**Kick-off: remote demolition robot with breaker**

Demolition contractors and hire fleets are asking for a cabless machine that breaks concrete inside buildings while its operator stands clear with a radio console. We'll build 60 a year. Works cost should stay under €30,000 each.

What it has to do:

- Break a floor slab 2.9 m out from its turning centre with the breaker upright, and reach a ceiling at 3.8 m.
- Carry 40 kg at the tool's tip in any arm position, in any direction, without tipping.
- Hold the tool on a floor slab with 3 kN.
- Strike at least 150 J a blow, 700 times a minute.
- Drive at 2 km/h and climb a 20° site ramp.

What it has to fit:

- A double doorway 1.6 m clear when travelling, and a passage 2.6 m wide when set up for work.
- No more than 1,400 kg, for floors and trailers.
- Site power: three-phase 380 V from a 32 A five-pole IEC 60309 connector. Installed power is 11 kW.
- Customers' existing tools: 110 mm between the bracket's side plates, two 35 mm pins at 160 mm centres.

It works full shifts in concrete dust, rubble and spray water. Site fitters service it with hand tools and a grease gun. Fuses must be reachable without stripping the machine. An emergency stop to ISO 13850 is needed on the machine, and the radio console must be able to stop it too.

We are a steel fabrication and machining shop. There is no money for moulds, dies or foundry patterns at this volume. Welded frames distort, and we have one boring mill to put that right, so keep the number of set-ups down.

---

**What tips it**

I start with stability, because reach and doorway pull against each other. I allow 65 kg for the first arm section, 75 for the second, 40 for the third and 90 for the breaker, in a machine of 1,200 kg. That leaves 930 kg near the turning centre.

A plain crawler 960 mm wide tips over its track edge, 0.48 m out. With the tool and 40 kg at 2.9 m, the arm pulls with about 510 kg m against 930 × 0.48 = 450. A crawler wide and long enough to stand alone would nearly fill the doorway, cost more in tracks, and still take every blow on rubber. So I use a narrow rubber-tracked chassis with four folding legs.

The planted feet span 2.26 m. The nearest tipping line is at the rear, 0.77 m from the centre. At full stretch over it, with 40 kg at the tip, I get 570 kg m against 713, a factor of 1.25. That is enough, but not generous.

Each leg has a 63 mm cylinder giving 50 kN. With the leg right down that makes 3.4 kN m, or 6.8 kN at the foot, against 3 kN for a quarter of the weight. Pilot-operated check valves hold the larger corner loads.

**Oil, and how little of it crosses the turntable**

The breaker needs oil, so electric arm actuators would mean a second power system. Every axis runs on oil, from a supply at 16 MPa. A variable pump would waste less heat, but the cost aim decides for a fixed gear pump. At 25 cm³ and 1,460 rpm it gives about 34 L/min, which at 16 MPa is 9.1 kW of oil power from an 11 kW motor.

One valve bank on the deck would send two lines to each track and leg through the swivel, twelve ways in all. I put a second six-section bank in the belly instead. The swivel then needs two oil ways and a slip ring.

**Arm**

Two long sections would save a cylinder, but they leave the operator one elbow position for each point. I take three, of 595, 1,420 and 650 mm, so that he can choose the arm's shape around pipes and rubble.

They nest. Inner faces lie 80, 108 and 136 mm apart, and 164 at the deck, with 10 mm plates and 4 mm gaps, so every main pin is held on both sides. The given tool width of 110 mm clears the 100 mm wide forearm by 5 mm a side.

The first joint's worst case is full stretch with that section at its lowest, 30°. The weights above then make 6.1 kN m. Its 90/40 cylinder pulls on 5,105 mm² with a 95 mm lever: 5,105 × 16 × 0.095 = 7.8 kN m, and I count on 7.5. The other joints, worked the same way:

- second section: 4.7 kN m needed, 5.7 given
- forearm: 1.8 needed, 2.45 given
- tool tilt: 0.85 needed, 1.04 given

Pushing, the first cylinder makes 102 kN. Its pins are solid and 50 mm thick. If only the deck's outer plates carried the pin, bending would be 51 kN × 72 mm / 12,270 mm³ = 300 MPa, so the pins are 42CrMo4, hardened through. The forearm cylinder pushes with 45 kN, and its two pins are solid as well, 35 mm thick and greased through the cylinder's eyes. If only the outer plates carried the pin in the wider fork, it would bend at 22.6 kN × 52 mm / 4,210 mm³ = 280 MPa. A 25 mm pin would reach 770, even before it is drilled for grease. The arm's main pivot pins are 35 mm, in greased bronze bushes behind dust seals.

Castings would save welding, but their patterns don't pay at 60 a year. The arm is laser-cut S355, boxed and welded. Each pair of fork plates is bored in line after welding, which takes out the distortion in one set-up. Thrust washers from 1 to 3 mm take up what is left across the fork.

**Turntable and tracks**

A sealed 500 mm ball ring carries the deck on sixteen M12 bolts a race. At 16 kN m, the peak I count on from the first cylinder, the worst bolt sees 4 × 16,000 / (16 × 0.396) = 10 kN. Both seats are faced after welding. A 315 cm³ orbital motor drives through 18 and 90 teeth and gives 1.8 kN m. Standing 10° out of level at full stretch needs 1.4.

Each track has a bought 315 cm³ motor with planetary gear and brake. At 17 L/min it makes 54 turns a minute, and ten teeth of 72 mm pitch give 2.3 km/h. Its greatest pull is 680 N m / 0.115 m = 5.9 kN. In reverse that pull lies on both strands round the idler, so the recoil spring must hold more than 11.8 kN. Compressed 46 mm at 268 N/mm, it holds 12.3. That 4% is within a spring's usual tolerance, so the nut must be set by measured load. Barrel, spring and seat form a cartridge that is preloaded on the bench, because nobody should compress that spring inside a frame.

**The breaker**

I make it from 110 mm square 42CrMo4 bar. That equals the given tool width, so the bracket plates bolt straight to it. Two heads and a cylinder are sawn and bored, and clamped together by four M16 tie rods.

Nitrogen at 28 bar stores the blow, which saves an oil accumulator. Over a 40 mm stroke the gas gives 3.5 kN × 0.04 = 141 J, and oil on the 129 mm² area difference adds about 57 J. A 4 kg piston then lands at 10 m/s with about 200 J. I estimate 870 blows a minute on 30 L/min.

The piston is case-hardened 16MnCr5. The tool bush and thrust bush can be renewed.

**Covers, current and hoses**

The hood is 2 mm DC01, cut and folded, with two separate front covers. Motor, pump, cooler, cylinders, valves, radio and switchgear are bought.

The stop button and the radio each open both channels of a safety relay. It drops two motor contactors in series and a third that feeds the valve coils. Brakes and holding valves shut when the oil pressure goes. Fuses and control breaker have their own box on a post under the service lid, and are reached with the hood on.

The breaker's and tilt cylinder's hoses leave through the hood's 250 mm slot and run in clamps along the arm, with slack at each joint. Leg hoses loop out of the end beams. The supply cable hangs free from the hood's rear.

**Putting it together**

Chassis first, then tensioners, idlers, rollers, motors and tracks. Legs follow, then lower valve bank, swivel, ring and deck. The arm is pinned on from the deck outward, and the finished breaker goes on last. Motor, tank and electrics drop in from above before hoses, wiring and hood.

In service, the track is slackened through a window in each frame. The chisel's retaining pin drives out through notches in the bracket plates.

**Check against the brief**

- Floor at 2.9 m: met, 3.28 m with the breaker upright. Ceiling at 3.8 m: met, 4.2 m.
- 40 kg anywhere: met with the feet planted on level ground, missed with the legs folded. The tightest joint uses about 82% of its torque, and the tipping factor over the rear is 1.25. With the legs folded, a stretched arm tips it. Before release, switches on legs and arm must shut out that pairing, whichever moves first, which may take more slip-ring ways. Which arm positions the tracks alone can bear, and where the switches sit, has still to be worked out.
- 3 kN on a slab: met at 2.9 m. It lifts with 3 × 3.67 = 11 kN m about the rear feet, and the chassis and arm hold down more than 14. Pushing up at a far ceiling, the arm can't give 3 kN, so overhead work has to be done close in.
- 150 J and 700 blows: to be tested. I work out about 200 J and 870.
- 2 km/h: met, 2.3. Ramp: to be tested. It needs 4.0 kN plus rolling drag and the tracks give 9.6, but before release I must work out the balance on the slope.
- Doorway of 1.6 m: met, about 1.44 m over the folded feet and the console holder, with the deck straight. It won't pass a single door, although the hood and tracks are only 960 mm wide.
- Passage of 2.6 m: met, 2.30 m as the legs swing down.
- 1,400 kg: not shown. 1,200 is my allowance; parts, oil and hoses must be added up and the first machine weighed.
- Supply, 11 kW and tool mount: met, with a five-pole 32 A inlet, one 11 kW motor drawing 22 A, and 35 mm pins 160 mm apart in plates 110 mm apart. Fuse access: met, behind two lids with nine screws.
- Emergency stops: provided on machine and console; the stop function is to be tested.
- Full shifts in dust and spray: to be tested. Pivots and wheels are sealed, but the hood's arm slot and rear grille are open. The tests must show that both electrical boxes stay dry, rubble spares the hose loops and the cooler keeps up.
- Site service: met for greasing, track slackening and changes of chisel, tool bush and pivot bushes. A pressed-in tool bush would need a workshop press, so it slides into the head, and a spring pin that drives out holds it. A pivot bush is pressed in by 0.09 mm, which gives about 34 MPa. At a friction of 0.15 it holds with 34 × 4,620 mm² × 0.15 = 24 kN. Each machine comes with a hand screw puller, which draws both bushes out at one end of their tube. That takes 47 kN, or about 190 N m on its 20 mm screw. The same screw then draws a new bush into each end, with 24 kN. Recharging the breaker takes nitrogen. Question for the buyer: may recharging and the thrust bush, which means opening the breaker, be left to a workshop?
- Boring-mill set-ups: not yet counted. Each fork takes one, and both ring seats must be faced too, so the total for a whole machine must be worked out before release.
- Cost: not costed. Parts and shop hours must be priced against €30,000 before release. The gear pump, stock cylinders, plate construction and home-made breaker serve it.

Two weak spots remain. Nothing limits the slew, so the operator must keep it to one turn for the cable's sake. Wound further, the live cable can tear, so before release a geared limit switch on the ring must stop the slew at each end of that turn. That need is missed so far: the switch's place at the ring, its pinion and its trip points have still to be worked out, and at full stretch with 40 kg the slew runs on for about 14° against its drive's 2.1 kN m. The other weak spot is the cylinders' pins. If either of the forearm cylinder's pins breaks, the forearm drops, so their fatigue life is still to be tested before release. So is that of the first cylinder's pins and of two drilled sets: the second section's, at up to 25 kN × 63 mm / 4,210 mm³ = 370 MPa, and the tilt cylinder's, at 19 kN × 35 mm / 1,530 mm³ = 430 MPa in the forearm. Any that fail must be made solid or thicker. The leg cylinders' pins are drilled, and take 50 kN on 25 mm. Worked out like the forearm's, the one in the leg bends at 25 kN × 48 mm / 1,530 mm³ = 780 MPa. If one breaks, its leg folds, so they must pass the same test before release. If they fail it, they must be thicker, and the leg's end has to be redrawn, because the larger eye would strike its cap. Two things I ask for before release are not in the model yet: the switches on legs and arm that shut out tipping, and the slew limit switch. The bush puller, a loose tool, isn't in it either.

design.py (build123d, millimetres) builds the pieces and their assembly, and ends with product, the parts list, where each made piece names the folder of its shop programs. Part 1 of 6:

FILE: design.py
import math
from collections import defaultdict

from build123d import *


# ---- Plate thicknesses and fits
SKIN, SHEET, STRAP, WEB, LEG_T, PLATE, HEAVY, CHEEK_T, SEAT_T = 2, 3, 4, 6, 8, 10, 12, 15, 25
LEAD_IN, FLAT_R = 1, 0.5
PIN, PIVOT, BIG_PIN, PIN_PLAY = 25, 35, 50, 0.06  # H7 bores; the play comes off the pin
PIN_NOSE, PIN_TAIL = 2, 11  # how far a pin stands out at its nipple and at its keeper
PIN_HEAD = (50, 8)
KEEPER, KEEPER_PITCH, KEEPER_BITE, KEEPER_SLOT = (50, 20, 5), 32, 4, 5.5  # axle holder after DIN 15058
SPACER_D, BOSS_D, EYE_GAP, EYE_WALL = 44, 50, 21, 15.5
BIG_BOSS_D, BIG_EYE_GAP = 66, 35.5  # the first arm's cylinder: its 102 kN bend its solid pins at 300 MPa
TUBE_D, BUSH_D, BUSH_L, BUSH_PRESS, SEAL_L, SIDE_PLAY = 60, 42, 35, 0.09, 4, 0.5
SMALL_BUSH_D, SMALL_BUSH_L, SMALL_PRESS, GREASE_OUTLET = 32, 30, 0.07, 13  # for the 25 mm pins; the outlet lies between two bushes
# Nested plates keep 4 mm. Each tube end runs on a bronze thrust washer, chosen from 1 to 3 mm to suit the fork as welded
FORK_GAP, THRUST_T, THRUST_PLAY = 4, 2, 0.25
THRUST_ROOM = THRUST_T + THRUST_PLAY
CLEAR = {3: 3.4, 4: 4.5, 5: 5.5, 6: 6.6, 8: 9, 10: 11, 12: 13.5, 16: 17.5}
PITCH = {3: 0.5, 4: 0.7, 5: 0.8, 6: 1, 8: 1.25, 10: 1.5, 12: 1.75, 16: 2, 24: 3}

# ---- Tracks
TRACK_W, TRACK_PITCH, TRACK_LINKS, TRACK_Y = 180, 72, 37, 390
SPROCKET_TEETH, SPROCKET_T, SPROCKET_TIP = 10, 15, 122
WHEEL_R, CARCASS_R, GUIDE_R, AXLE_Z = 104, 126, 86, 143
WHEEL_X = (TRACK_LINKS - SPROCKET_TEETH) * TRACK_PITCH / 4
RIM_W, GUIDE_W, GUIDE_GAP = 24, 14, 2
FRAME_X, FRAME_HALF, FRAME_Z, FRAME_BEND = (-345, 412), 70, (76, 215), 14
FRAME_NOSE = (418, 131, 55)  # the outer wall runs on to shield the idler, and ends short of its axle's bolt
FRAME_SCREWS = [(-329, 119), (-329, 176), (420, 92), (456, 118)]
SKID_L, SKID_RAMP, SKID_H = 260, 55, AXLE_Z + WHEEL_R - FRAME_Z[1] - 1  # carries the top run between its guide lugs
ROLLER_XS, ROLLER_D, ROLLER_L = (-235, 0, 235), 100, 110
ROLLER_NECK = (60, RIM_W + 2 * GUIDE_W + 4 * GUIDE_GAP)  # diameter and width: the treads run outside the guide lugs
ROLLER_Z = AXLE_Z - WHEEL_R + ROLLER_D / 2
IDLER_L, IDLER_HUB, AXLE_THREAD = 76, 85, 22
B6204, B6305 = (20, 28.6, 47, 14), (25, 36.6, 62, 17)  # sealed both sides: bore, inner ring, outside, width
JOURNAL_UNDER, SEAT_UNDER, END_PLAY = 0.01, 0.02, 0.2  # the turning outer rings are tight (N6); the inner rings slide on (g6); ground
ROLLER_SEAL, IDLER_SEAL, WHEEL_SEAL_L, CLIP_ROOM = 52, 68, 10, 2  # cassette seals; the room behind them is packed with grease
CLIP_GROOVES, CLIP_T, CLIP_SLOT = {20: 19, 25: 23.9}, 1.2, 1.3  # DIN 471: the clips place the wheel, so the axle's bolts don't load its balls
AXLE_END, SADDLE_R, SADDLE_LEG, SADDLE_PLAY = 20, 22, 12, 0.3  # each axle end bears in a saddle
HUB_D, HUB_END, HUB_PLUGS = 127, 75, [(-40, 0), (40, 0)]
# Travel drive, from the middle of the track: case and hub have the same pilot, bolt circle and flange
DRIVE_PILOT, DRIVE_BOLTS, DRIVE_FLANGE, DRIVE_BACK = 128, (148, 8), (166, 16), -170
MOTOR_FACE, MOTOR_PLATE_R, GUSSET, GUSSET_ZS = -FRAME_HALF - CHEEK_T, 92, (145, 70), (132, 200)
COVER_AT, COVER, COVER_SCREWS, COVER_HUMP, WINDOW = (10, 158), (120, 84), (100, 56), (70, 70), (96, 40)
FORK_HALF, FORK_BACK, FORK_TAIL, FORK_Z, FORK_HEAD, RAM_Z = 46, 355, 270, (144, 194), 30, 167  # idler fork
GUIDE_XS, GUIDE_LOW, GUIDE_PLAY = (280, 390), 122, 0.7
RAM_D, RAM_L, BARREL_D, BARREL_L, BARREL_BORE_L, BARREL_FLANGE = 25, 150, 46, 315, 176, 10  # grease tensioner
RAM_OUT = 30  # with the grease let out, the idler comes back so far and the track lifts off
RAM_GROOVE, BACK_UP_T = (20.2, 10, 15.5), 1.4  # for an O-ring 20 x 3 and its back-up ring: diameter, and its flanks from the end
# Chrome-silicon wire, 268 N/mm: 12.3 kN against the nut, over twice the track's greatest pull; 16.6 kN at full recoil
BULKHEAD_X, SPRING_D, SPRING_WIRE, SPRING_COILS, SPRING_PRELOAD = 68, 80, 16, 9.5, 46
SPRING_SEAT_T, SEAT_SPIGOT, SQUARE_R = 8, (44, 10), 4  # with the spring free, the barrel's thread stands 14 out of the seat
BARREL_TAIL, TAIL_THREAD, RECOIL, ADJUSTER_THREAD = 24, 66, 16, (14, 12, 1.5)  # M24 outside; size, length and pitch inside
SPRING_X = BULKHEAD_X + HEAVY + SPRING_SEAT_T
SPRING_L = FORK_BACK - RAM_OUT - BARREL_FLANGE - SPRING_X

# ---- Chassis and outriggers
RAIL, RAIL_Y, RAIL_TOP = 80, 190, 300
CROSS, CROSS_X = (80, 100), 200
BELLY_TOP = RAIL_TOP - RAIL - CROSS[1]
BEAM_X, BEAM_HALF, BEAM_IN, BEAM_Z, BEAM_BEND = (-725, 690), 260, 40, (250, 362), 25
WEB_FOOT = (BEAM_X[1] - BEAM_IN - PLATE, RAIL_TOP - RAIL - 8)  # the lower edge of the front beam's inner web
BELLY_HALF, GUARD_Y, RAMP_ANGLE, RAMP_BEND = 175, 162, 60, 18  # the belly rises to that edge between two walls, and guards the lower valve bank
RAMP_X = WEB_FOOT[0] - (WEB_FOOT[1] - BELLY_TOP) / math.tan(math.radians(RAMP_ANGLE)) - RAMP_BEND * math.tan(math.radians(RAMP_ANGLE / 2))
BELLY_DRAINS = (240, 260)
FRONT_SPLAY, REAR_SPLAY = 15, 3
TOP_WING, TOP_SLOT, TOP_PITCH = 136, (56, 42), 66
BEAM_FLOOR, DIAPHRAGM_Y = BEAM_Z[0] + 7, 195
HOSE_WINDOW = (95, 290, 70, 40)  # across, height, length, width
LEG_PIVOT, LEG_ANCHOR, LEG_L, LEG_ANGLE, LEG_EYE = (265, 205), (191, 322), 554, -15, (507, 40)
LEG_IN, LEG_TOP, LEG_TIP, LEG_UNDER, LEG_RANGE = BEAM_IN + PLATE + FORK_GAP, 96, (548, 78), -36, (-10, 95)  # the feet reach 91 below the tracks
STRAP_AT, STRAP_W, STRAP_RISE = 195, 40, 58
FOOT_IN, FOOT_TOE, FOOT_TOP, FOOT_RANGE = LEG_IN + LEG_T + FORK_GAP, 38, 42, (-27.2, 36.4)
FOOT_Z = LEG_PIVOT[1] + LEG_L * math.sin(math.radians(LEG_ANGLE))

# ---- Slew ring, pinion and swivel
SLEW = 6
MODULE, RING_TEETH, PINION_TEETH, BACKLASH, PINION_FACE = 4, 90, 18, 0.3, 42
RING_D, RACE_D, RING_PCD, RING_BOLTS, RING_H, RING_STEP = 500, 432, (396, 472), 16, 46, 10
PINION_Y = MODULE * (RING_TEETH - PINION_TEETH) / 2
SEAT_D, SEAT_BORE, DECK_SEAT_D = 474, 372, 520  # both seats are faced after welding, inside a lip that centres the ring
PILOT_H, PILOT_PLAY = 3, 0.1
INNER_PILOT, OUTER_FACE = RACE_D - 2 + PILOT_PLAY, (RACE_D - 2, RING_D + PILOT_PLAY)
SEAT_TOP = RAIL_TOP + SEAT_T - PILOT_H
DECK_TOP = SEAT_TOP + RING_H + RING_STEP + CHEEK_T - PILOT_H + HEAVY
SEAT_POST, SEAT_POST_Y, SEAT_TIES = 56, 55, (392, 224)  # four studs tie the chassis down while its seat is faced
PAN_SCREWS = [(sum(BEAM_X) / 2, s * (RAIL_Y - 18)) for s in (-1, 1)]
RACE_NIPPLES, GEAR_NIPPLE, INSPECTION_AT, INSPECTION_THREAD = (0, 180), (172, 45), (RING_PCD[0] / 2, 0), (24, 14, 1.5)
SAE_PILOT, SAE_PITCH = 82.55, 106.4  # SAE J744 A two-bolt flange
SHAFT_D, SHAFT_FROM, SHAFT_TO, SHAFT_KEY, KEYWAY_TO, ORBIT_FLANGE = 32, 8, 66, 10, 19.3, 18  # orbital motor with DIN 6885 key
SWIVEL_PCD, SWIVEL_D, SWIVEL_H, SPINDLE_D, SPINDLE_FLATS = 122, 96, 250, 60, 50
TORQUE_SCREWS = [(-62, -20), (-62, 20)]

# ---- Hood, measured inside the skin
HOOD_X, HOOD_Y, HOOD_Z, BEVEL, CORNER, SKIN_BEND = 553, 478, 903, 50, 45, 2
SHOULDER_Z = HOOD_Z - BEVEL
SEAM_X, SEAM_GAP, BROW_X, BROW_ANGLE = 279, 2, 497, 65
KNEE_Z = SHOULDER_Z - (HOOD_X - BROW_X) * math.tan(math.radians(BROW_ANGLE))
SLOT_X, SLOT_Y, LIP = -20, 125, 45
SCREW_Z, SIDE_SCREWS, REAR_SCREWS, FRONT_SCREW = 430, (-380, 195, 345), (-345, 0, 345), 160
LUG = (40, 46)
GRILLE_Z, GRILLE, GRILLE_PITCH, GRILLE_HOLE, GRILLE_COUNT = 590, (680, 280), (46, 31), (34, 21), (15, 9)
LID_X, LID_Y, LID_Z, LID_LAP = -225, 195, 772, 28
LID_SCREWS = [(x, s * (LID_Y - 13)) for x in (-470, LID_X - 15) for s in (-1, 1)]
APRON_SCREW, REAR_SPARE_SCREW = (40, LID_Z + LID_LAP / 2), (218, 748)
HATCH_AT, HATCH, HATCH_SCREWS = (425, 612), (200, 270), (180, 250)
FLANK_SCREWS = [(150, 780), (135, 690), (165, 690)]
INLET_AT, INLET_PITCH = (-275, 800), 60  # IEC 60309, 32 A
REAR_PLUG_AT, REAR_PLUG_D, ROOF_PLUG_AT, ROOF_PLUG_D, AERIAL_AT = (-330, 729), 28, (-343, -358), 78, (-93, 303)
LAMP_AT, LAMP, LAMP_PITCH = (290, 582), (90, 64), 112
PANEL_AT, PANEL, PANEL_DEPTH, BUTTON_PITCH = (-135, 790), (160, 80), 30, 48
HOLDER_X, HOLDER_OUT, HOLDER_Z, HOLDER_FLOOR, HOLDER_KNEE = (-553, -253), 250, (765, 920), 115, 35
HOLDER_POSTS, HOLDER_POST, HOLDER_ROWS = (-470, -300), (40, 470, 848), (785, 835)  # width, foot and top of a post
HOLDER_SCREWS = [(x, z) for x in HOLDER_POSTS for z in HOLDER_ROWS]

# ---- Under the hood
MOTOR_AT, MOTOR_H, MOTOR_FEET, MOTOR_C, MOUNT_H = (-255, 80), 160, (254, 210), 108, 40  # IEC 160M B35
BELL_L, BELL_FLANGE, MOTOR_FLANGE = 188, 20, 15
COOLER_X, COOLER_FEET = -515, [(x, y) for x in (-12, 22) for y in (-300, 300)]
TANK_AT, TANK, TANK_BEND, TANK_FEET = (305, 300), (390, 330, 385), 4, (-40, 120)
BANK_AT, LOW_BANK_X, BANK_FEET, SECTION, BANK_TOP = (375, -330), 420, (280, 128), 40, 113
# The most that each section gives, by stick or hand override and at any load, in L/min. The stops of a cylinder's rod side are set lower, to its area
SPOOLS = {"Valve bank": (9.5, 19, 11, 14, 30, 11),  # slew, first arm, forearm, middle arm, breaker, tool tilt
          "Lower valve bank": (5.5, 5.5, 17, 17, 5.5, 5.5)}  # rear legs, tracks, front legs
BOX_AT, BOX, BOX_FEET, BOX_MOUNT_H, BOX_BEND = (60, -312), (294, 294, 146), 260, 20, 3
# Cable entries: along the wall, height, thread. The hood's two leads end in plugs, which a hand reaches through the arm slot
GLANDS = {"mains": (-110, 120, 25), "motor": (-56, 120, 25), "control": (-15, 120, 25), "coils": (20, 120, 16), "radio stop": (49, 120, 16),
          "24 V": (92, 120, 25), "buttons": (-15, 75, 16)}
CONNECTORS, CONNECTOR_L = {"mains": "Mains connector", "buttons": "Button connector"}, 50
BREAKER_BOX, HANGER, HANGER_Y = (140, 90, 100), (110, 150, 135), -345  # the circuit breaker's handle lies under the roof plug
HANGER_SCREWS = [(s * 40, 0) for s in (-1, 1)]
GASKET_T, PILLAR_H = 6, 150  # the lid lies on the pillars, with a third of the foam squeezed
EARTH_AT, LID_EARTH_AT, BOND_AT = (-84, 95), (-84, 40), (-84, BOX[1] / 2 + SHEET, 60)
DECK_EARTH_AT, HOOD_EARTH_AT = (-70, -115), (-HOOD_X, -215, 800)
DIN_Y, DIN_RAIL, DIN_STUDS, TERMINAL_H = -50, (287, 35, 7.5), 274, 48  # top-hat rail EN 60715
# Switchgear: place along the rail, width, length, height above the rail
SWITCHGEAR = {"Line contactor": (-105, 45, 90, 96), "Contactor": (-59, 45, 90, 96), "Phase relay": (-26, 18, 90, 62),
              "Valve contactor": (11, 45, 90, 96), "Safety relay": (50, 22.5, 100, 115), "Power supply": (95, 65, 124, 127)}
# The fuses and the control breaker have a box of their own, which stands on a post right under the service lid
FUSE_BOX_AT, FUSE_BOX, FUSE_LID_H, FUSE_LID_SCREWS, FUSE_FEET = (-430, 75), (180, 80), 20, 160, (80, 140)
FUSE_POST_AT, FUSE_POST, FUSE_POST_PITCH, SHELF_TOP = (-465, 90), 40, 66, 753
FUSE_RAIL_X, FUSE_RAIL_L, FUSE_RAIL_PITCH, CONTROL_BREAKER = -46, 80, 68, (54, 90, 70)
# Its cable entries: the right (-1) or left (1) wall, along it, height, thread
FUSE_GLANDS = {"control": (-1, -48, 56, 25), "24 V": (-1, -6, 56, 25), "lamps": (-1, 30, 58, 16), "receiver": (-1, 57, 58, 16), "fan": (-1, 18, 28, 16),
               "oil switch": (1, 57, 58, 16)}
BOARD_X, BOARD, BOARD_HOLES, BOARD_LIFT = 42, (120, 80, 1.6), (110, 70), 10
BOARD_PLUGS = {"supply": (-39, -26), "control": (-13, 32), "receiver": (5, 32), "oil switch": (23, 32), "lamps": (-13, 16), "upper coils": (-13, 5),
               "lower coils": (-13, -6), "fan": (34, -31)}
RECEIVER_PITCH = 170
RECEIVER_SOCKETS = {name: (24 * k - 60, 69, 28) for k, name in enumerate(("aerial", "slip ring", "bank", "radio stop", "coils", "receiver"))}

# ---- Arm. Each link has u along it from its own pivot and v toward its back
J2 = (600, 560)
FIRST_L, MIDDLE_L, FORE_L, TOOL_L = 595, 1420, 650, 160
FIRST_ANGLE, MIDDLE_ANGLE, FORE_ANGLE, TOOL_ANGLE = 98, 24.5, -37.5, 10
FORE_IN, ROCKER_IN, TOOL_IN = 40, 58, 55  # the rockers stand off, so that their tubes have room for a fillet weld outside
MIDDLE_IN, FIRST_IN, CHEEK_IN = (FORE_IN + k * (PLATE + FORK_GAP) for k in (1, 2, 3))
DECK_ANCHOR, CHEEK_END, TAIL_LAP = (435, 568), (45, DECK_TOP + 72), 80  # the tails lap inside the cheeks, to pass the slew motor
TAIL_TOP = [(-95, DECK_TOP + 32), (-180, DECK_TOP + 32), (-255, DECK_TOP + 16)]  # under the motor, on past the slew ring's rear bolts
CHEEK_TIE_XS, CHEEK_TIE_H = (265, 500), 115
FIRST_EAR, EAR_R, FIRST_TOE = (628, 122), 50, (-58, -128)
EAR_KEEPER, TOE_KEEPER = 230, 85  # the toe pin's grease outlet lies under its keeper, square to the load
MIDDLE_EYE, MIDDLE_ANCHOR = (250, -35), (650, -95)
FORE_EYE, FORE_ANCHOR, ROCKER_ROOT = (150, -115), (110, 105), (550, 5)
FORE_KEEPER = 130
ROCKER_L, ROCKER_BOW, LINK_L = 195, 46, 120
KNUCKLE_L, KNUCKLE_BUSH_L = ROCKER_IN - THRUST_ROOM - EYE_GAP, 21
FIRST_FRONT, FIRST_BACK, FIRST_BOX = -66, 32, (-10, 484)
MIDDLE_TOP, MIDDLE_UNDER, MIDDLE_LID, MIDDLE_BOX = 33, -42, (30, 1362), (350, 1300)
MIDDLE_RAKE, MIDDLE_BAFFLES = 2, (364, 1292)  # the floor rises to clear the cylinder of the stretched forearm
MIDDLE_LID_SCREW = (815, 35)  # along and across the arm
FORE_TOP, FORE_LID, FORE_UNDER, FORE_RAKE, FORE_FLOOR = 35, (40, 625), (240, -92), 8, 380
# Pins, hardened through to 45 HRC: diameter, and half the width of the fork
PINS = {"Deck pin": (PIVOT, CHEEK_IN + CHEEK_T),
        "Anchor pin": (BIG_PIN, CHEEK_IN + CHEEK_T),
        "Ear pin": (BIG_PIN, FIRST_IN + PLATE + HEAVY),
        "Shoulder pin": (PIVOT, FIRST_IN + PLATE + HEAVY),
        "Elbow pin": (PIVOT, MIDDLE_IN + PLATE + HEAVY),
        "Long pin": (PIVOT, FIRST_IN + PLATE),
        "Headed pin": (PIVOT, MIDDLE_IN + PLATE + HEAVY),
        "Medium pin": (PIN, LEG_IN + 2 * LEG_T),
        "Ankle pin": (PIN, FOOT_IN + LEG_T),
        "Rocker pin": (PIN, ROCKER_IN + HEAVY),
        "Leg eye pin": (PIN, LEG_IN + LEG_T),
        "Short pin": (PIN, FORE_IN + PLATE),
        "Forearm anchor pin": (PIVOT, MIDDLE_IN + PLATE + WEB),
        "Forearm eye pin": (PIVOT, FORE_IN + PLATE)}
SOLID_PINS = ("Anchor pin", "Ear pin", "Forearm anchor pin", "Forearm eye pin")  # greased through the cylinders' eyes
CLAMP_W = 106  # the hoses' middle plane on the arm's right side
CLAMP_PITCH, CLAMP_SINK = 28, 8
FIRST_CLAMP, MIDDLE_CLAMPS, FORE_CLAMP = Pos(345, -8) * Rot(0, 0, 40), [Pos(400, 6), Pos(1150, -4)], Pos(330, 0) * Rot(0, 0, -22)

# ---- Breaker. Heights run up from the nose
BREAKER_U, NOSE_V, BODY = 100, -800, 110
FRONT_HEAD_L, CYLINDER_L, BACK_HEAD_L, SPIGOT = 270, 250, 130, (70, 10)
SPIGOT_RELIEF = 0.3  # the cylinder's spigots end short of their recesses, so that the heads seat on its square faces
TIE_PITCH, TIE_IN, TIE_OUT, BODY_THREAD, VALVE_THREAD, LOCK_WASHER_T = 76, 24, 22, 21, 14, 3.4
TIE_L = TIE_IN + CYLINDER_L + BACK_HEAD_L + TIE_OUT
CHISEL_D, CHISEL_OUT, CHISEL_SHOULDER, CHISEL_TOP, CHISEL_LIFT, CHISEL_FLAT = 45, 250, 147, 187, 25, 15.3
TOOL_BUSH, RETAINER_AT, RETAINER_D, RETAINER_L = (60, 90), (23.5, 122), 16, 76
DRIFT_D, RETAINER_NOTCH, SIDE_LOW = 10, 22, 120  # the retaining pin is driven out through notches in the side plates
CHISEL_SHANK, RUN_OUT = CHISEL_D - 0.3, 10  # the flat runs out in a radius at each end; the pin catches the chisel across the upper one
CATCH_DROP = math.sqrt((RUN_OUT - RETAINER_D / 2) ** 2 - (CHISEL_FLAT + RUN_OUT - RETAINER_AT[0]) ** 2)
CHISEL_FLAT_Z = (RETAINER_AT[1] - CHISEL_LIFT - 2, RETAINER_AT[1] - CATCH_DROP)
THRUST_BUSH, THRUST_PRESS, THRUST_RING, STRIKE_BORE = (56, 144), 0.04, (38, 12), 44  # outside and lower end; bore and height of its collar
GAS_BORE, GAS_ROOF, GAS_THREAD = 54, 34, 13
BUSH_PIN_AT, BUSH_PIN, BUSH_GROOVE, CHISEL_GREASE = (-32, 45), (10, 100), (53.6, 39.5, 50.5), 105
HEAD_HOLES, HEAD_HOLE_THREAD = [(-BODY / 2, 0, z) for z in (28, 186)], 10  # M8 in the rear face, for a water nozzle and its hose
LOCK_PIN_Y = -(RETAINER_L + BUSH_PIN[0]) / 2 - SIDE_PLAY
SEAL_GROOVE = (4, 6)  # depth and width
# Where each groove begins: wiper, two rod seals and drain in the cylinder; drain, oil seal and gas seal in the retainer
ROD_GROOVES, TAIL_GROOVES = (264, 274, 284, 294), (502, 511, 520)
HEAD_GROOVE = (74.8, 3, 7)  # for an O-ring 69 x 3: diameter, and its flanks from the lower face
SEAL_SEAT, SEAT_GROOVE, SEAT_GROOVES, SEAT_NECK = (60, 490), (64.8, 4), (494, 512), (56, 500, 510)  # the retainer's bore, with two O-rings 59 x 3
PISTON_D, PISTON_Z, WAIST, STEP_R = (42, 52, 40), (197, 318, 420, 533), (46, 354, 390), 3
CUSHION, GALLERY, STEP_RELIEF = 10, (62, 22), (48, 4)  # beyond each gallery the land shuts in a cushion of oil
GALLERIES = (PISTON_Z[1] + CUSHION, SEAL_SEAT[1] - CUSHION - GALLERY[1])
# The piston's lift: where it strikes the pressed-in chisel, where it turns back, and where its upper cushion ends
STRIKE, STROKE, OVERRUN = CHISEL_TOP + CHISEL_LIFT - PISTON_Z[0], 55, SEAL_SEAT[1] - PISTON_Z[2]
# Ports, by diameter: the galleries; pilot signal and its drain; the seals' drains. The rising land opens the pilot to pressure; the falling waist drains it
OIL_PORTS = {20: [z + GALLERY[1] / 2 for z in GALLERIES], 8: [372, 390], 5: [z + SEAL_GROOVE[1] / 2 for z in (ROD_GROOVES[3], TAIL_GROOVES[0])],
             3: [PISTON_Z[1] - STEP_RELIEF[1] / 2]}  # feeds the lower cushion, so that oil and not the arm's thrust lifts the piston from rest
VALVE_SCREWS = [(y, z) for y in (-20, 20) for z in (312, 492)]
BODY_SCREWS = [(-38, 160), (38, 160), (-38, 202), (38, 202), (0, 632)]
BRACKET_TOP, BRACKET_STRAP = (25, -90, 170), (178, -315, 30)  # u, v and length
TOOL_BOSS, COLLAR, COLLAR_FLATS, COLLAR_BOLT = (54, 76, 6), (68, 20), 64, 10.5
COLLAR_AT = TOOL_IN + PLATE + TOOL_BOSS[2] + COLLAR[1] / 2

# ---- Cylinders: bore, outside, rod, length from the base pin to the gland, closed length, stroke, pin, lengths of gland and piston.
# Their ends are the joints' stops
FIRST_CYLINDER = (90, 102, 40, 440, 495, 275, BIG_PIN, 55, 48)
MIDDLE_CYLINDER = (63, 73, 35, 440, 548, 335, PIVOT, 25, 28)
FORE_CYLINDER = (60, 70, 30, 575, 630, 325, PIVOT, 38, 32)
TOOL_CYLINDER = (55, 65, 30, 345, 390, 240, PIN, 30, 28)
LEG_CYLINDER = (63, 73, 32, 355, 405, 220, PIN, 42, 36)
PORT_THREAD, BREAKER_THREAD = (12, 9, 1.5), (22, 12, 1.5)  # ISO 9974: size, length and pitch
FERRULE_END, BREAKER_FERRULE_END = 36, 55
ELBOW_RISE, ELBOW_R, ELBOW_TURN = 24, 24, 60
PORT_X, BLOCK_H, ADAPTER_TOP = 57, 12, 32  # heights above the barrel
BANJO_CYLINDERS = {"first arm": FIRST_CYLINDER, "middle arm": MIDDLE_CYLINDER, "forearm": FORE_CYLINDER}  # their hoses lie along the barrel
BANJO_H, BANJO_AXIS, BANJO_END = 14, 8, 52


# ---------------------------------------------------------------- Features
def sin(angle):
    return math.sin(math.radians(angle))


def cos(angle):
    return math.cos(math.radians(angle))


def tan(angle):
    return math.tan(math.radians(angle))


def grid(dx, dy, at=(0, 0)):
    return [(at[0] + i * dx / 2, at[1] + j * dy / 2) for i in (-1, 1) for j in (-1, 1)]


def bolt_circle(d, count):
    return [(d / 2 * cos((k + 0.5) * 360 / count), d / 2 * sin((k + 0.5) * 360 / count)) for k in range(count)]


def several(one):
    return one if isinstance(one, list) else [one]


def level(places, z):
    return [(x, y, z) for x, y in places]


def contour(*marks):
    """The face inside a line drawn anticlockwise round marks (x, y, radius): no radius is a corner, a negative one a hollow."""
    marks = [(Vector(m[0], m[1]), m[2] if len(m) > 2 else 0) for m in marks]
    runs = []
    for (a, ra), (b, rb) in zip(marks, marks[1:] + marks[:1]):
        way = (b - a).normalized().rotate(Axis.Z, math.degrees(math.asin((ra - rb) / (b - a).length)))
        out = Vector(way.Y, -way.X)
        runs.append((a + out * ra, b + out * rb, way, rb))
    with BuildSketch() as sketch:
        with BuildLine():
            for (start, end, way, radius), following in zip(runs, runs[1:] + runs[:1]):
                Line(start, end)
                if radius:
                    TangentArc(end, following[0], tangent=way)
        make_face()
    return sketch.sketch


def holes(d, *places):
    with Locations(*places):
        Circle(d / 2, mode=Mode.SUBTRACT)


def spots(d, *places):
    with Locations(*places):
        Circle(d / 2)


def span(x0, x1, y0, y1, radius=0, mode=Mode.ADD):
    with Locations(((x0 + x1) / 2, (y0 + y1) / 2)):
        if radius:
            RectangleRounded(abs(x1 - x0), abs(y1 - y0), radius, mode=mode)
        else:
            Rectangle(abs(x1 - x0), abs(y1 - y0), mode=mode)


def keeper_screws(d):
    return [(d / 2 - KEEPER_BITE + KEEPER[1] / 2, s * KEEPER_PITCH / 2) for s in (-1, 1)]


def pin_seat(at, turn, d=PIN):
    """A pin's bore, and the two M6 holes of its keeper, which lies toward turn."""
    holes(d, at)
    holes(6, *[Pos(*at) * Rot(0, 0, turn) * Pos(*p) for p in keeper_screws(d)])


def turned(*profile, mode=Mode.ADD):
    """Revolves (diameter, z) corners about Z."""
    with BuildSketch(Plane.XZ) as half:
        Polygon(*[(d / 2, z) for d, z in profile], align=None)
    return revolve(half.sketch, Axis.Z, mode=mode)


def sleeve(bore, d, z0, z1, edge=0.5):
    turned((bore + 2 * edge, z0), (d - 2 * edge, z0), (d, z0 + edge), (d, z1 - edge), (d - 2 * edge, z1), (bore + 2 * edge, z1), (bore, z1 - edge),
           (bore, z0 + edge))


def block(x0, x1, y0, y1, z0, z1, radius=0, mode=Mode.ADD):
    with BuildSketch(Plane.XY.offset(z0)) as plan:
        span(x0, x1, y0, y1, radius)
    extrude(plan.sketch, z1 - z0, mode=mode)


def boss(d, at, way, length, mode=Mode.ADD, hexagon=False):
    """A round or hexagon that rises along `way` from a point, or from each of a list of points."""
    with BuildSketch(*[Plane(origin=p, z_dir=way) for p in several(at)]) as end:
        if hexagon:
            RegularPolygon(d / 2, 6, major_radius=False)
        else:
            Circle(d / 2)
    extrude(end.sketch, length, mode=mode)


def drilled(d, at, way, depth):
    """A blind hole with its drill point."""
    boss(d, at, way, depth, Mode.SUBTRACT)
    with Locations(*[Plane(origin=p, z_dir=way).offset(depth) for p in several(at)]):
        Cone(d / 2, 0, d / 2 / tan(59), align=(Align.CENTER, Align.CENTER, Align.MIN), mode=Mode.SUBTRACT)


def milled_flat(x, z0, z1, radius=FLAT_R):
    """A flat across a hardened bar, from x outward, with round corners."""
    with BuildSketch(Plane.XZ) as section:
        span(x, x + 30, z0, z1, radius)
    extrude(section.sketch, 30, both=True, mode=Mode.SUBTRACT)


def tap_drill(d):
    return round(d - PITCH[d] + 0.01, 1)


def tapped(d, at, way, depth):
    boss(d, at, way, depth, Mode.SUBTRACT)
    drilled(tap_drill(d), at, way, depth + 3 * PITCH[d])


def fold(plane, a, b, angle, t, radius):
    """Bends the edge a-b of a flat, whose metal lies to its left, toward the flat's top side.
    Gives the plane of the next flat: x away from the bend, y from a toward b."""
    start, end, up = plane.from_local_coords(a), plane.from_local_coords(b), plane.z_dir
    along = (end - start).normalized()
    axis = Axis(start + up * (t + radius), -along) if angle > 0 else Axis(start - up * radius, along)
    revolve(Face(Wire.make_polygon([start, end, end + up * t, start + up * t])), axis, abs(angle))
    swing = Axis((0, 0, 0), axis.direction)
    origin, x_dir, z_dir = (v.rotate(swing, abs(angle)) for v in (start - axis.position, along.cross(up), up))
    return Plane(axis.position + origin, x_dir, z_dir)


def strip(length, width, t, vent=0):
    """A plain plate from x = 0, centred across."""
    with BuildPart() as piece:
        with BuildSketch():
            span(0, length, -width / 2, width / 2)
            if vent:
                holes(vent, (length / 2, 0))
        extrude(amount=t)
    return piece.part


def gear_face(teeth, tip, root, thinning):
    """Involute teeth of 20 degrees, the first on +X."""
    pitch_r = MODULE * teeth / 2
    base = pitch_r * cos(20)
    involute = lambda r: math.tan(math.acos(base / r)) - math.acos(base / r)
    half = lambda r: math.degrees((math.pi * MODULE / 2 - thinning) / (2 * pitch_r) + involute(pitch_r) - involute(max(r, base)))
    point = lambda r, angle: (r * cos(angle), r * sin(angle))
    low, foot = max(base, root), half(root) + (3.6 if root < base else 0)
    radii = [low + (tip - low) * k / 4 for k in range(5)]
    with BuildSketch() as sketch:
        with BuildLine():
            for k in range(teeth):
                mid, step = k * 360 / teeth, 360 / teeth
                for s in (-1, 1):
                    Spline(*[point(r, mid + s * half(r)) for r in radii])
                    if root < base:
                        flank = Line(point(base, mid + s * half(base)), point(root + 2.1, mid + s * half(base)))
                        TangentArc(flank @ 1, point(root, mid + s * foot), tangent=flank % 1)
                ThreePointArc(point(tip, mid - half(tip)), point(tip, mid), point(tip, mid + half(tip)))
                ThreePointArc(point(root, mid + foot), point(root, mid + step / 2), point(root, mid + step - foot))
        make_face()
    return sketch.sketch


X, Y, Z = Vector(1, 0, 0), Vector(0, 1, 0), Vector(0, 0, 1)


# ---------------------------------------------------------------- Chassis
def box_tube(w, h, length, wall=WEB):
    with BuildPart() as tube:
        with BuildSketch(Plane.YZ):
            RectangleRounded(w, h, 2 * wall)
            RectangleRounded(w - 2 * wall, h - 2 * wall, wall, mode=Mode.SUBTRACT)
        extrude(amount=length / 2, both=True)
    return tube.part


def make_rail():
    with BuildPart() as rail:
        add(box_tube(RAIL, RAIL, BEAM_X[1] - BEAM_X[0] - 2 * (BEAM_IN + PLATE)))
        boss(6, (0, PAN_SCREWS[1][1] - RAIL_Y, RAIL / 2), -Z, WEB, Mode.SUBTRACT)  # for the gear pan
    return rail.part


def make_cross_member():
    return box_tube(*CROSS, 2 * (TRACK_Y - FRAME_HALF))


def make_ring_seat():
    with BuildPart() as seat:
        with BuildSketch():
            Circle(SEAT_D / 2)
            holes(SEAT_BORE, (0, 0))
            holes(12, *bolt_circle(RING_PCD[0], RING_BOLTS))
            holes(CLEAR[6], *grid(*SEAT_TIES))
        extrude(amount=SEAT_T)
        boss(INNER_PILOT, (0, 0, SEAT_T), -Z, PILOT_H, Mode.SUBTRACT)
    return seat.part


def make_seat_post():  # stands on a cross member, under the seat's front or rear arc
    return strip(RAIL, SEAT_POST, CHEEK_T)


def make_gear_pan():  # keeps grease in the slew gear and grit out of it
    with BuildPart() as pan:
        with BuildSketch():
            Circle(SEAT_BORE / 2 - 1.5)
            holes(SWIVEL_D + 2, (0, 0))
            holes(CLEAR[6], *PAN_SCREWS)
        extrude(amount=SKIN)
    return pan.part


def make_belly_plate():
    ramp = (WEB_FOOT[1] - BELLY_TOP) / sin(RAMP_ANGLE) - RAMP_BEND * tan(RAMP_ANGLE / 2)
    with BuildPart() as plate:
        with BuildSketch() as plan:
            span(-CROSS_X - 20, RAMP_X, -BELLY_HALF, BELLY_HALF)
            fillet(plan.vertices().group_by(Axis.X)[0], 20)
            holes(8, *bolt_circle(SWIVEL_PCD, 4), *grid(*BANK_FEET, (LOW_BANK_X, 0)))
            holes(16, *grid(*BELLY_DRAINS, (LOW_BANK_X, 0)))
        extrude(amount=LEG_T)
        with BuildSketch(fold(Plane.XY, (RAMP_X, -BELLY_HALF), (RAMP_X, BELLY_HALF), RAMP_ANGLE, LEG_T, RAMP_BEND)):
            span(0, ramp, 0, 2 * BELLY_HALF)
        extrude(amount=LEG_T)
    return plate.part


def make_guard_wall():  # hangs the belly from a rail
    back, top = CROSS_X + CROSS[0] / 2, RAIL_TOP - RAIL
    with BuildPart() as wall:
        extrude(contour((back, BELLY_TOP), (RAMP_X, BELLY_TOP + RAMP_BEND, RAMP_BEND), WEB_FOOT, (WEB_FOOT[0], top), (back, top)), WEB, Z)
    return wall.part


def frame_wall(top):
    x0, x1 = FRAME_X
    with BuildSketch() as wall:
        Polygon((x0, top), (x0, FRAME_Z[0]), (x1 - 25, FRAME_Z[0]), (x1, FRAME_Z[0] + 16), (x1, top), align=None)
        spots(96, *[(x, ROLLER_Z + 18) for x in ROLLER_XS])
        holes(CLEAR[10], *[(x, ROLLER_Z) for x in ROLLER_XS])
    return wall.sketch


def track_frame(side):
    """Roof and outer wall of the left (1) or right (-1) frame."""
    x0, x1 = FRAME_X
    flat, roof = FRAME_HALF - WEB - FRAME_BEND, Plane.XY.offset(FRAME_Z[1] - WEB)
    with BuildPart() as frame:
        with BuildSketch(roof):
            span(x0, x1, -flat, FRAME_HALF - WEB)
            span(WHEEL_X - 90 - RAM_OUT - RECOIL, x1 + 10, -RIM_W, RIM_W, 6, Mode.SUBTRACT)  # room for the idler to come back
        extrude(amount=WEB)
        fold(roof, (x0, -flat), (x1, -flat), -90, WEB, FRAME_BEND)
        with BuildSketch(Plane.XZ.offset(FRAME_HALF - WEB)):
            add(frame_wall(FRAME_Z[1] - WEB - FRAME_BEND))
            add(contour((x1 - 40, FRAME_Z[0]), FRAME_NOSE, (x1 - 40, sum(FRAME_NOSE[1:]))))
            with Locations(COVER_AT):  # the way to the track adjuster
                RectangleRounded(*WINDOW, 12, mode=Mode.SUBTRACT)
            holes(6, *grid(*COVER_SCREWS, COVER_AT), *FRAME_SCREWS)
        extrude(amount=WEB)
        if side > 0:
            mirror(about=Plane.XZ, mode=Mode.REPLACE)
    return frame.part


def make_track_frame_wall():
    with BuildPart() as wall:
        extrude(frame_wall(RAIL_TOP - RAIL), WEB, Z)
    return wall.part


def make_right_track_frame():
    return track_frame(-1)


def make_left_track_frame():
    return track_frame(1)


def make_tensioner_cover():
    x, y, (crown, top) = COVER[0] / 2 - 10, COVER[1] / 2 - 10, COVER_HUMP
    with BuildPart() as cover:
        with BuildSketch():
            add(contour((-x, -y, 10), (x, -y, 10), (x, top - 24, 10), (crown / 2 - 10, top - 20, 20), (10 - crown / 2, top - 20, 20), (-x, top - 24, 10)))
            holes(CLEAR[6], *grid(*COVER_SCREWS))
        extrude(amount=STRAP)
    return cover.part


def make_track_skid():
    half = SKID_L / 2
    with BuildPart() as skid:
        extrude(contour((-half, 0), (half, 0), (half - SKID_RAMP, SKID_H - 25, 25), (SKID_RAMP - half, SKID_H - 25, 25)), CHEEK_T, Z)
    return skid.part


def make_motor_plate():
    end, top = WHEEL_X - CROSS_X - CROSS[0] / 2, RAIL_TOP - RAIL - WEB - AXLE_Z
    with BuildPart() as plate:
        with BuildSketch():
            add(contour((0, 0, MOTOR_PLATE_R), (end - 35, -60), (end, -25), (end, top)))
            holes(DRIVE_PILOT + 0.4, (0, 0))
            holes(CLEAR[10], *bolt_circle(*DRIVE_BOLTS))
        extrude(amount=CHEEK_T)
    return plate.part


def make_motor_gusset():  # braces the motor plate on the cross member
    length, width = GUSSET
    with BuildPart() as gusset:
        with BuildSketch():
            Polygon((0, 10), (10, 0), (length, 0), (length, 10), (10, width), (0, width), align=None)
        extrude(amount=LEG_T)
    return gusset.part


def make_bulkhead():  # takes the spring seat; the tensioner's nut and valve pass through it
    half, top = FRAME_HALF - WEB, FRAME_Z[1] - WEB - RAM_Z
    with BuildPart() as plate:
        with BuildSketch() as outline:
            span(-half, half, GUIDE_LOW - RAM_Z, top)
            chamfer(outline.vertices().group_by(Axis.Y)[-1], FRAME_BEND)
            holes(SEAT_SPIGOT[0] + 2 * GUIDE_PLAY, (0, 0))
        extrude(amount=HEAVY)
    return plate.part


def make_fork_guide():
    half, top, edge, corner = FRAME_HALF - WEB, FRAME_Z[1] - WEB, FORK_HALF + GUIDE_PLAY, FRAME_BEND + 1
    with BuildPart() as guide:
        with BuildSketch():
            add(contour((edge, GUIDE_LOW), (half, GUIDE_LOW), (half - corner, top - corner, corner), (edge, top)))
            span(0, FORK_HALF + PLATE + GUIDE_PLAY, FORK_Z[0] - GUIDE_PLAY, FORK_Z[1] + GUIDE_PLAY, mode=Mode.SUBTRACT)
        extrude(amount=HEAVY)
    return guide.part


def make_axle_saddle():  # open toward +X
    half = (AXLE_END + SADDLE_PLAY) / 2
    with BuildPart() as saddle:
        extrude(contour((SADDLE_LEG, SADDLE_R), (0, 0, SADDLE_R), (SADDLE_LEG, -SADDLE_R), (SADDLE_LEG, -half - LEAD_IN), (0, 0, -half),
                        (SADDLE_LEG, half + LEAD_IN)), WEB, Z)
    return saddle.part


def beam_web(splay, outer):
    """One wall of an end beam. Its ends turn outward by the splay and carry the leg and its cylinder."""
    face = BEAM_IN if outer else -BEAM_IN - PLATE
    setback = (face + PLATE + BEAM_BEND) * tan(splay / 2)
    half, plane = BEAM_HALF - setback, Plane.XY.offset(face)
    low, top = BEAM_Z[0] if outer else WEB_FOOT[1], BEAM_Z[1]
    end = contour((setback, low), (70, low), (*LEG_PIVOT, 36), (*LEG_ANCHOR, 40), (70, top), (setback, top))
    with BuildPart() as web:
        with BuildSketch(plane):
            span(0, half, low, top)
            with Locations(HOSE_WINDOW[:2]):
                SlotOverall(*HOSE_WINDOW[2:], mode=Mode.SUBTRACT)
        extrude(amount=PLATE)
        wing = fold(plane, (half, low), (half, top), splay, PLATE, BEAM_BEND)
        with BuildSketch(wing.shift_origin(wing.from_local_coords((-setback, -low)))):
            add(end)
            holes(SPACER_D + 0.4, LEG_PIVOT)
            pin_seat(LEG_ANCHOR, 200)
        extrude(amount=PLATE)
        mirror(about=Plane.YZ)
    return web.part


def make_front_outer_web():
    return beam_web(FRONT_SPLAY, True)


def make_front_inner_web():
    return beam_web(FRONT_SPLAY, False)


def make_rear_outer_web():
    return beam_web(REAR_SPLAY, True)


def make_rear_inner_web():
    return beam_web(REAR_SPLAY, False)


def beam_top(splay):
    """The slotted tread plate of an end beam, which follows its ends outward."""
    half = BEAM_IN + PLATE / 2
    wing, mitre = Pos(BEAM_HALF, 0) * Rot(0, 0, -splay), half * tan(splay / 2)
    with BuildPart() as top:
        with BuildSketch():
            tip = [(wing * Pos(TOP_WING, s * half)).position for s in (-1, 1)]
            Polygon((0, -half), (BEAM_HALF - mitre, -half), *tip, (BEAM_HALF + mitre, half), (0, half), align=None)
            slots = [(k + 0.5) * TOP_PITCH for k in range(6)]
            with Locations(*[Pos(x, 0) if x < BEAM_HALF else wing * Pos(x - BEAM_HALF, 0) for x in slots]):
                SlotOverall(*TOP_SLOT, rotation=90, mode=Mode.SUBTRACT)
        extrude(amount=WEB)
        mirror(about=Plane.YZ)
    return top.part


def make_beam_top():
    return beam_top(REAR_SPLAY)


def make_front_beam_top():
    return beam_top(FRONT_SPLAY)


def make_beam_floor():
    return strip(2 * BEAM_HALF - 30, 2 * BEAM_IN, WEB, vent=20)


def make_beam_diaphragm():  # takes the rail's end moment across the beam
    return strip(BEAM_Z[1] - BEAM_FLOOR - WEB, 2 * BEAM_IN, WEB)


# ---------------------------------------------------------------- Running gear
def make_sprocket():
    with BuildPart() as sprocket:
        with BuildSketch():
            Circle(WHEEL_R)
            tooth = contour((WHEEL_R - 6, -16), (SPROCKET_TIP - 6, 0, 6), (WHEEL_R - 6, 16))
            with PolarLocations(0, SPROCKET_TEETH):
                add(tooth)
            holes(DRIVE_PILOT + 0.4, (0, 0))
            holes(CLEAR[10], *bolt_circle(*DRIVE_BOLTS))
        extrude(amount=SPROCKET_T)
    return sprocket.part


def disc(d, bore, t):
    with BuildPart() as piece:
        with BuildSketch():
            Circle(d / 2)
            holes(bore, (0, 0))
        extrude(amount=t)
    return piece.part


def bearing_face(length):
    """How far from a wheel's middle its bearings end."""
    return length / 2 - WHEEL_SEAL_L - CLIP_ROOM


def wheel(length, bearing, seal, *outside):
    """A wheel with seats for a bearing and a seal in each end; `outside` runs from one face to the middle."""
    seat, h, floor = bearing[2] - SEAT_UNDER, length / 2, bearing_face(length) - bearing[3]
    step = h - WHEEL_SEAL_L
    half = [(seat - 7, floor), (seat, floor), (seat, step - 0.5), (seat + 1, step), (seal, step), (seal, h - LEAD_IN), (seal + LEAD_IN, h), *outside]
    with BuildPart() as piece:
        turned(*half, *[(dia, -z) for dia, z in reversed(half)])
    return piece.part


def make_roller():
    h, neck = ROLLER_L / 2, ROLLER_NECK[1] / 2
    return wheel(ROLLER_L, B6204, ROLLER_SEAL, (ROLLER_D - 2, h), (ROLLER_D, h - 1), (ROLLER_D, neck + 1), (ROLLER_D - 2, neck), (ROLLER_NECK[0], neck))


def make_idler():
    """Its rim runs between the track's guide lugs."""
    h, rim, d = IDLER_L / 2, RIM_W / 2, 2 * WHEEL_R
    return wheel(IDLER_L, B6305, IDLER_SEAL, (IDLER_HUB - 2, h), (IDLER_HUB, h - 1), (IDLER_HUB, rim), (d - 2, rim), (d, rim - 1))


def clip_groove(length):
    """Its flanks, from the middle of a wheel of that length."""
    outer = bearing_face(length) + END_PLAY + CLIP_T
    return outer - CLIP_SLOT, outer


def axle(half, bearing, length):
    d, end = bearing[0] - JOURNAL_UNDER, AXLE_END - JOURNAL_UNDER
    root, (near, far) = CLIP_GROOVES[bearing[0]], clip_groove(length)
    side = [(0, half), (end - 2, half), (end, half - 1)]
    if d > end:
        side += [(end, half - WEB - 1), (d - 2, half - WEB - 1), (d, half - WEB - 2)]
    with BuildPart() as piece:
        turned(*side, *[(dia, -z) for dia, z in reversed(side)])
        for s in (-1, 1):
            tapped(10, (0, 0, s * half), -s * Z, AXLE_THREAD)
            turned((root, s * near), (d, s * near), (d, s * far), (root, s * far), mode=Mode.SUBTRACT)
    return piece.part


def make_roller_axle():
    return axle(FRAME_HALF - WEB, B6204, ROLLER_L)


def make_idler_axle():
    return axle(FORK_HALF, B6305, IDLER_L)


def ring(bore, d, length, edge=0.5):
    with BuildPart() as piece:
        sleeve(bore, d, 0, length, edge)
    return piece.part


def make_fork_arm():
    back, low, top = FORK_TAIL - WHEEL_X, FORK_Z[0] - AXLE_Z, FORK_Z[1] - AXLE_Z
    with BuildPart() as arm:
        with BuildSketch():
            add(contour((back, low), (-FORK_HEAD - 2, low), (0, 0, FORK_HEAD), (-25, top), (back, top)))
            holes(CLEAR[10], (0, 0))
        extrude(amount=PLATE)
    return arm.part


def make_fork_back():
    with BuildPart() as back:
        with BuildSketch():
            Rectangle(2 * FORK_HALF, 70)
            holes(18.3, (0, 0))
        extrude(amount=CHEEK_T)
    return back.part


def make_tensioner_ram():
    d, (root, near, far) = RAM_D - PIN_PLAY, RAM_GROOVE
    with BuildPart() as ram:
        turned((0, -PLATE), (16, -PLATE), (18, 1 - PLATE), (18, 0), (d, 0), (d, RAM_L - 2), (d - 2, RAM_L), (0, RAM_L))
        turned((root, RAM_L - far), (d, RAM_L - far), (d, RAM_L - near), (root, RAM_L - near), mode=Mode.SUBTRACT)
    return ram.part

def make_tensioner_barrel():  # a vice holds the square flange while the nut is run up, and later the frame's roof
    flange, wiper, (size, reach, pitch) = BARREL_L - BARREL_FLANGE, BARREL_L - SEAL_L, ADJUSTER_THREAD
    stop = flange - SPRING_L + RECOIL
    with BuildPart() as barrel:
        turned((0, 0), (BARREL_TAIL - 4, 0), (BARREL_TAIL, 2), (BARREL_TAIL, stop), (BARREL_D, stop), (BARREL_D, flange), (0, flange))
        block(-SPRING_D / 2, SPRING_D / 2, -SPRING_D / 2, SPRING_D / 2, flange, BARREL_L, SQUARE_R)
        drilled(RAM_D - 0.25, (0, 0, BARREL_L), -Z, BARREL_BORE_L)
        turned((0, BARREL_L), (SMALL_BUSH_D + 1, BARREL_L), (SMALL_BUSH_D, BARREL_L - 0.5), (SMALL_BUSH_D, wiper), (RAM_D + 2, wiper), (RAM_D, wiper - 2),
               (RAM_D, BARREL_L - RAM_L - 5), (0, BARREL_L - RAM_L - 5), mode=Mode.SUBTRACT)
        boss(size - pitch, (0, 0, 0), Z, BARREL_L - BARREL_BORE_L, Mode.SUBTRACT)
        boss(size, (0, 0, 0), Z, reach + 2 * pitch, Mode.SUBTRACT)
    return barrel.part


def make_spring_seat():  # the barrel's tail slides in it
    bore, (spigot, reach), t = BARREL_TAIL + 0.5, SEAT_SPIGOT, SPRING_SEAT_T
    with BuildPart() as seat:
        turned((bore + 1, -reach), (spigot - 2, -reach), (spigot, 1 - reach), (spigot, 0), (SPRING_D - 1, 0), (SPRING_D, 0.5), (SPRING_D, t - 0.5),
               (SPRING_D - 1, t), (bore + 1, t), (bore, t - 0.5), (bore, 0.5 - reach))
    return seat.part


def make_recoil_spring():
    return disc(SPRING_D, SPRING_D - 2 * SPRING_WIRE, SPRING_L)


# ---------------------------------------------------------------- Pins, bosses and bushes
def greaseway(end, way, *outlets, toward=X):
    """From a nipple's M8 x 1 thread in a pin's end to its cross holes."""
    drilled(7, (0, 0, end), way, max(abs(end - z) for z in outlets) + 4)
    boss(8, (0, 0, end), way, 10, Mode.SUBTRACT)
    boss(4, [(0, 0, z) for z in outlets], toward, PIVOT, Mode.SUBTRACT)


def pin(d, half, out=PIN_NOSE, keepers=1, head=0, bushes=0, outlet=X):
    """For a fork whose outer faces lie `half` from its middle. The keeper's slot faces X and ends at z = 0.
    Grease goes in at the far end and leaves toward `outlet`, where the pin bends least; without one the pin is solid.
    Two bushes that lie apart, `bushes` from the middle, are greased from an end each."""
    size, nose = d - PIN_PLAY, 2 * half + out
    with BuildPart() as piece:
        turned((0, -PIN_TAIL), (size - 2 * LEAD_IN, -PIN_TAIL), (size, LEAD_IN - PIN_TAIL), (size, nose - LEAD_IN), (size - 2 * LEAD_IN, nose), (0, nose))
        if head:
            turned((0, 2 * half - FLAT_R), (size, 2 * half - FLAT_R), (size + 2 * FLAT_R, 2 * half), (head, 2 * half), (head, nose - 2), (head - 4, nose),
                   (0, nose))
        for z in (-KEEPER_SLOT, 2 * half)[:keepers]:
            milled_flat(d / 2 - KEEPER_BITE - FLAT_R, z, z + KEEPER_SLOT)
        if bushes:
            greaseway(nose, -Z, half + GREASE_OUTLET, half + bushes, toward=outlet)
            greaseway(-PIN_TAIL, Z, half - bushes, toward=outlet)
        elif outlet is not None:
            greaseway(nose, -Z, half + GREASE_OUTLET, toward=outlet)
    return piece.part


def make_shoulder_pin():
    return pin(*PINS["Shoulder pin"])


def make_elbow_pin():
    return pin(*PINS["Elbow pin"])


def make_deck_pin():
    return pin(*PINS["Deck pin"])


def make_anchor_pin():
    return pin(*PINS["Anchor pin"], outlet=None)


def make_ear_pin():
    return pin(*PINS["Ear pin"], outlet=None)


def make_forearm_anchor_pin():
    return pin(*PINS["Forearm anchor pin"], outlet=None)


def make_forearm_eye_pin():
    return pin(*PINS["Forearm eye pin"], outlet=None)


def make_long_pin():
    return pin(*PINS["Long pin"])


def make_headed_pin():
    d, half = PINS["Headed pin"]
    return pin(d, half + FLAT_R / 2, PIN_HEAD[1], head=PIN_HEAD[0])


def make_medium_pin():
    return pin(*PINS["Medium pin"], outlet=-Y)


def make_ankle_pin():
    return pin(*PINS["Ankle pin"], outlet=-Y)


def make_rocker_pin():
    return pin(*PINS["Rocker pin"], PIN_TAIL, keepers=2, bushes=EYE_GAP + SEAL_L + KNUCKLE_BUSH_L / 2, outlet=-Y)


def make_leg_eye_pin():
    return pin(*PINS["Leg eye pin"], outlet=-Y)


def make_short_pin():
    return pin(*PINS["Short pin"])


def make_tool_pin():
    size, half = PIVOT - PIN_PLAY, COLLAR_AT + COLLAR[1] / 2 + PIN_NOSE
    with BuildPart() as piece:
        turned((0, -half), (size - 2 * LEAD_IN, -half), (size, LEAD_IN - half), (size, half - LEAD_IN), (size - 2 * LEAD_IN, half), (0, half))
        boss(COLLAR_BOLT, (-PIVOT / 2, 0, -COLLAR_AT), X, PIVOT, Mode.SUBTRACT)
        greaseway(half, -Z, GREASE_OUTLET)
    return piece.part


def make_pin_collar():
    """Welded on each tool boss; a bolt across it and the pin locks the pin, which goes in either way round."""
    with BuildPart() as collar:
        sleeve(PIVOT, COLLAR[0], -COLLAR[1] / 2, COLLAR[1] / 2, LEAD_IN)
        for s in (-1, 1):
            block(s * COLLAR_FLATS / 2, s * COLLAR[0], -PIVOT, PIVOT, -COLLAR[1], COLLAR[1], mode=Mode.SUBTRACT)
        boss(COLLAR_BOLT, (-COLLAR[0] / 2, 0, 0), X, COLLAR[0], Mode.SUBTRACT)
    return collar.part


def make_keeper():
    with BuildPart() as keeper:
        with BuildSketch():
            RectangleRounded(KEEPER[1], KEEPER[0], 3)
            holes(CLEAR[6], (0, -KEEPER_PITCH / 2), (0, KEEPER_PITCH / 2))
        extrude(amount=KEEPER[2])
    return keeper.part


def make_short_boss():
    return ring(PIN, SPACER_D, FORE_IN - EYE_GAP)


def make_leg_boss():
    return ring(PIN, SPACER_D, LEG_IN - EYE_GAP)


def make_forearm_boss():
    return ring(PIVOT, BOSS_D, FORE_IN - EYE_GAP)


def make_long_boss():
    return ring(PIVOT, BOSS_D, FIRST_IN - EYE_GAP)


def make_eye_boss():
    return ring(PIVOT, BOSS_D, MIDDLE_IN - EYE_GAP)


def make_deck_boss():
    return ring(BIG_PIN, BIG_BOSS_D, CHEEK_IN - BIG_EYE_GAP)


def make_ear_boss():
    return ring(BIG_PIN, BIG_BOSS_D, FIRST_IN - BIG_EYE_GAP)


def make_hip_tube():  # welded between the webs, so that its ends stay clean
    return ring(SMALL_BUSH_D, SPACER_D, 2 * (LEG_IN - THRUST_ROOM))


def make_ankle_tube():
    return ring(SMALL_BUSH_D, SPACER_D, 2 * (FOOT_IN - THRUST_ROOM))


def make_rocker_tube():
    return ring(SMALL_BUSH_D, SPACER_D, 2 * (ROCKER_IN - THRUST_ROOM))


def make_knuckle_boss():
    return ring(SMALL_BUSH_D, SPACER_D, KNUCKLE_L)


def make_foot_pivot_tube():
    return ring(BUSH_D, TUBE_D, 2 * (CHEEK_IN - THRUST_ROOM))


def make_shoulder_tube():
    return ring(BUSH_D, TUBE_D, 2 * (FIRST_IN - THRUST_ROOM))


def make_elbow_tube():
    return ring(BUSH_D, TUBE_D, 2 * (MIDDLE_IN - THRUST_ROOM))


def make_tool_tube():
    return ring(BUSH_D, TUBE_D, 2 * (TOOL_IN - SIDE_PLAY))


def make_pivot_bush():
    return ring(PIVOT + 0.1, BUSH_D + BUSH_PRESS, BUSH_L, LEAD_IN)  # the bore closes to size as it is pressed in


def make_small_bush():
    return ring(PIN + 0.1, SMALL_BUSH_D + SMALL_PRESS, SMALL_BUSH_L)


def make_knuckle_bush():
    return ring(PIN + 0.1, SMALL_BUSH_D + SMALL_PRESS, KNUCKLE_BUSH_L)


def make_pivot_doubler():
    with BuildPart() as doubler:
        with BuildSketch():
            add(contour((0, 0, 38), (150, 0, 20)))
            pin_seat((0, 0), 0, PIVOT)
            with Locations((105, 0)):
                SlotOverall(80, 14, mode=Mode.SUBTRACT)  # slot weld, drawn without its bead
        extrude(amount=HEAVY)
    return doubler.part


# ---------------------------------------------------------------- Outriggers
def make_leg_side():
    with BuildPart() as side:
        with BuildSketch():
            add(contour((0, 0, -LEG_UNDER), (LEG_L, -2, 34), (LEG_TIP[0] + 12, 45, -12), (LEG_TIP[0] - 14, LEG_TIP[1] - 14, 14),
                        (STRAP_AT + STRAP_W, LEG_TOP), (STRAP_AT - 25, LEG_TOP)))
            holes(PIN, (0, 0))
            holes(SPACER_D + 0.4, (LEG_L, 0))
            pin_seat(LEG_EYE, 180)
        extrude(amount=LEG_T)
    return side.part


def make_leg_doubler():
    with BuildPart() as doubler:
        with BuildSketch():
            add(contour((0, 0, 30), (100, 0, 24)))
            pin_seat((0, 0), 0)
        extrude(amount=LEG_T)
    return doubler.part


def make_leg_floor():
    return strip(460, 2 * LEG_IN, WEB, vent=16)


def make_leg_cap():
    with BuildPart() as cap:
        with BuildSketch():
            span(-56, 0, -LEG_IN, LEG_IN)
        extrude(amount=STRAP)
        with BuildSketch(fold(Plane.XY, (0, -LEG_IN), (0, LEG_IN), -90, STRAP, 8)):
            span(0, 30, 0, 2 * LEG_IN)
        extrude(amount=STRAP)
    return cap.part


def make_leg_strap():
    """The hoop over the leg's cylinder."""
    radius, half, shoulder = 5, LEG_IN + 2, 26
    setback = radius * tan(22.5)
    crown = Plane.XY.offset(STRAP_RISE)
    with BuildPart() as strap:
        plane = crown
        for k, length in enumerate((half - shoulder - setback, shoulder / cos(45) - 2 * setback, STRAP_RISE - shoulder - setback)):
            with BuildSketch(plane):
                span(0, length, 0, STRAP_W)
            extrude(amount=STRAP)
            if k < 2:
                plane = fold(plane, (length, 0), (length, STRAP_W), -45, STRAP, radius)
        mirror(about=Plane.YZ)
    return strap.part


def make_foot_sole():
    with BuildPart() as sole:
        with BuildSketch():
            RectangleRounded(136, 2 * (FOOT_IN + 2 * LEG_T), 6)
        extrude(amount=PLATE)
    return sole.part


def make_foot_cheek():
    with BuildPart() as cheek:
        with BuildSketch():
            add(contour((-58, PLATE - FOOT_Z), (58, PLATE - FOOT_Z), (FOOT_TOE + 2, FOOT_TOP - 6, 6), (0, 0, 30)))
            pin_seat((0, 0), -90)
        extrude(amount=LEG_T)
    return cheek.part


def make_foot_toe():
    return strip(FOOT_Z - PLATE + FOOT_TOP - 4, 2 * FOOT_IN, WEB)


# ---------------------------------------------------------------- Deck and slew drive
MOTOR_MOUNTS = grid(*MOTOR_FEET, (MOTOR_AT[0], MOTOR_AT[1] - MOTOR_C - MOTOR_FEET[1] / 2))
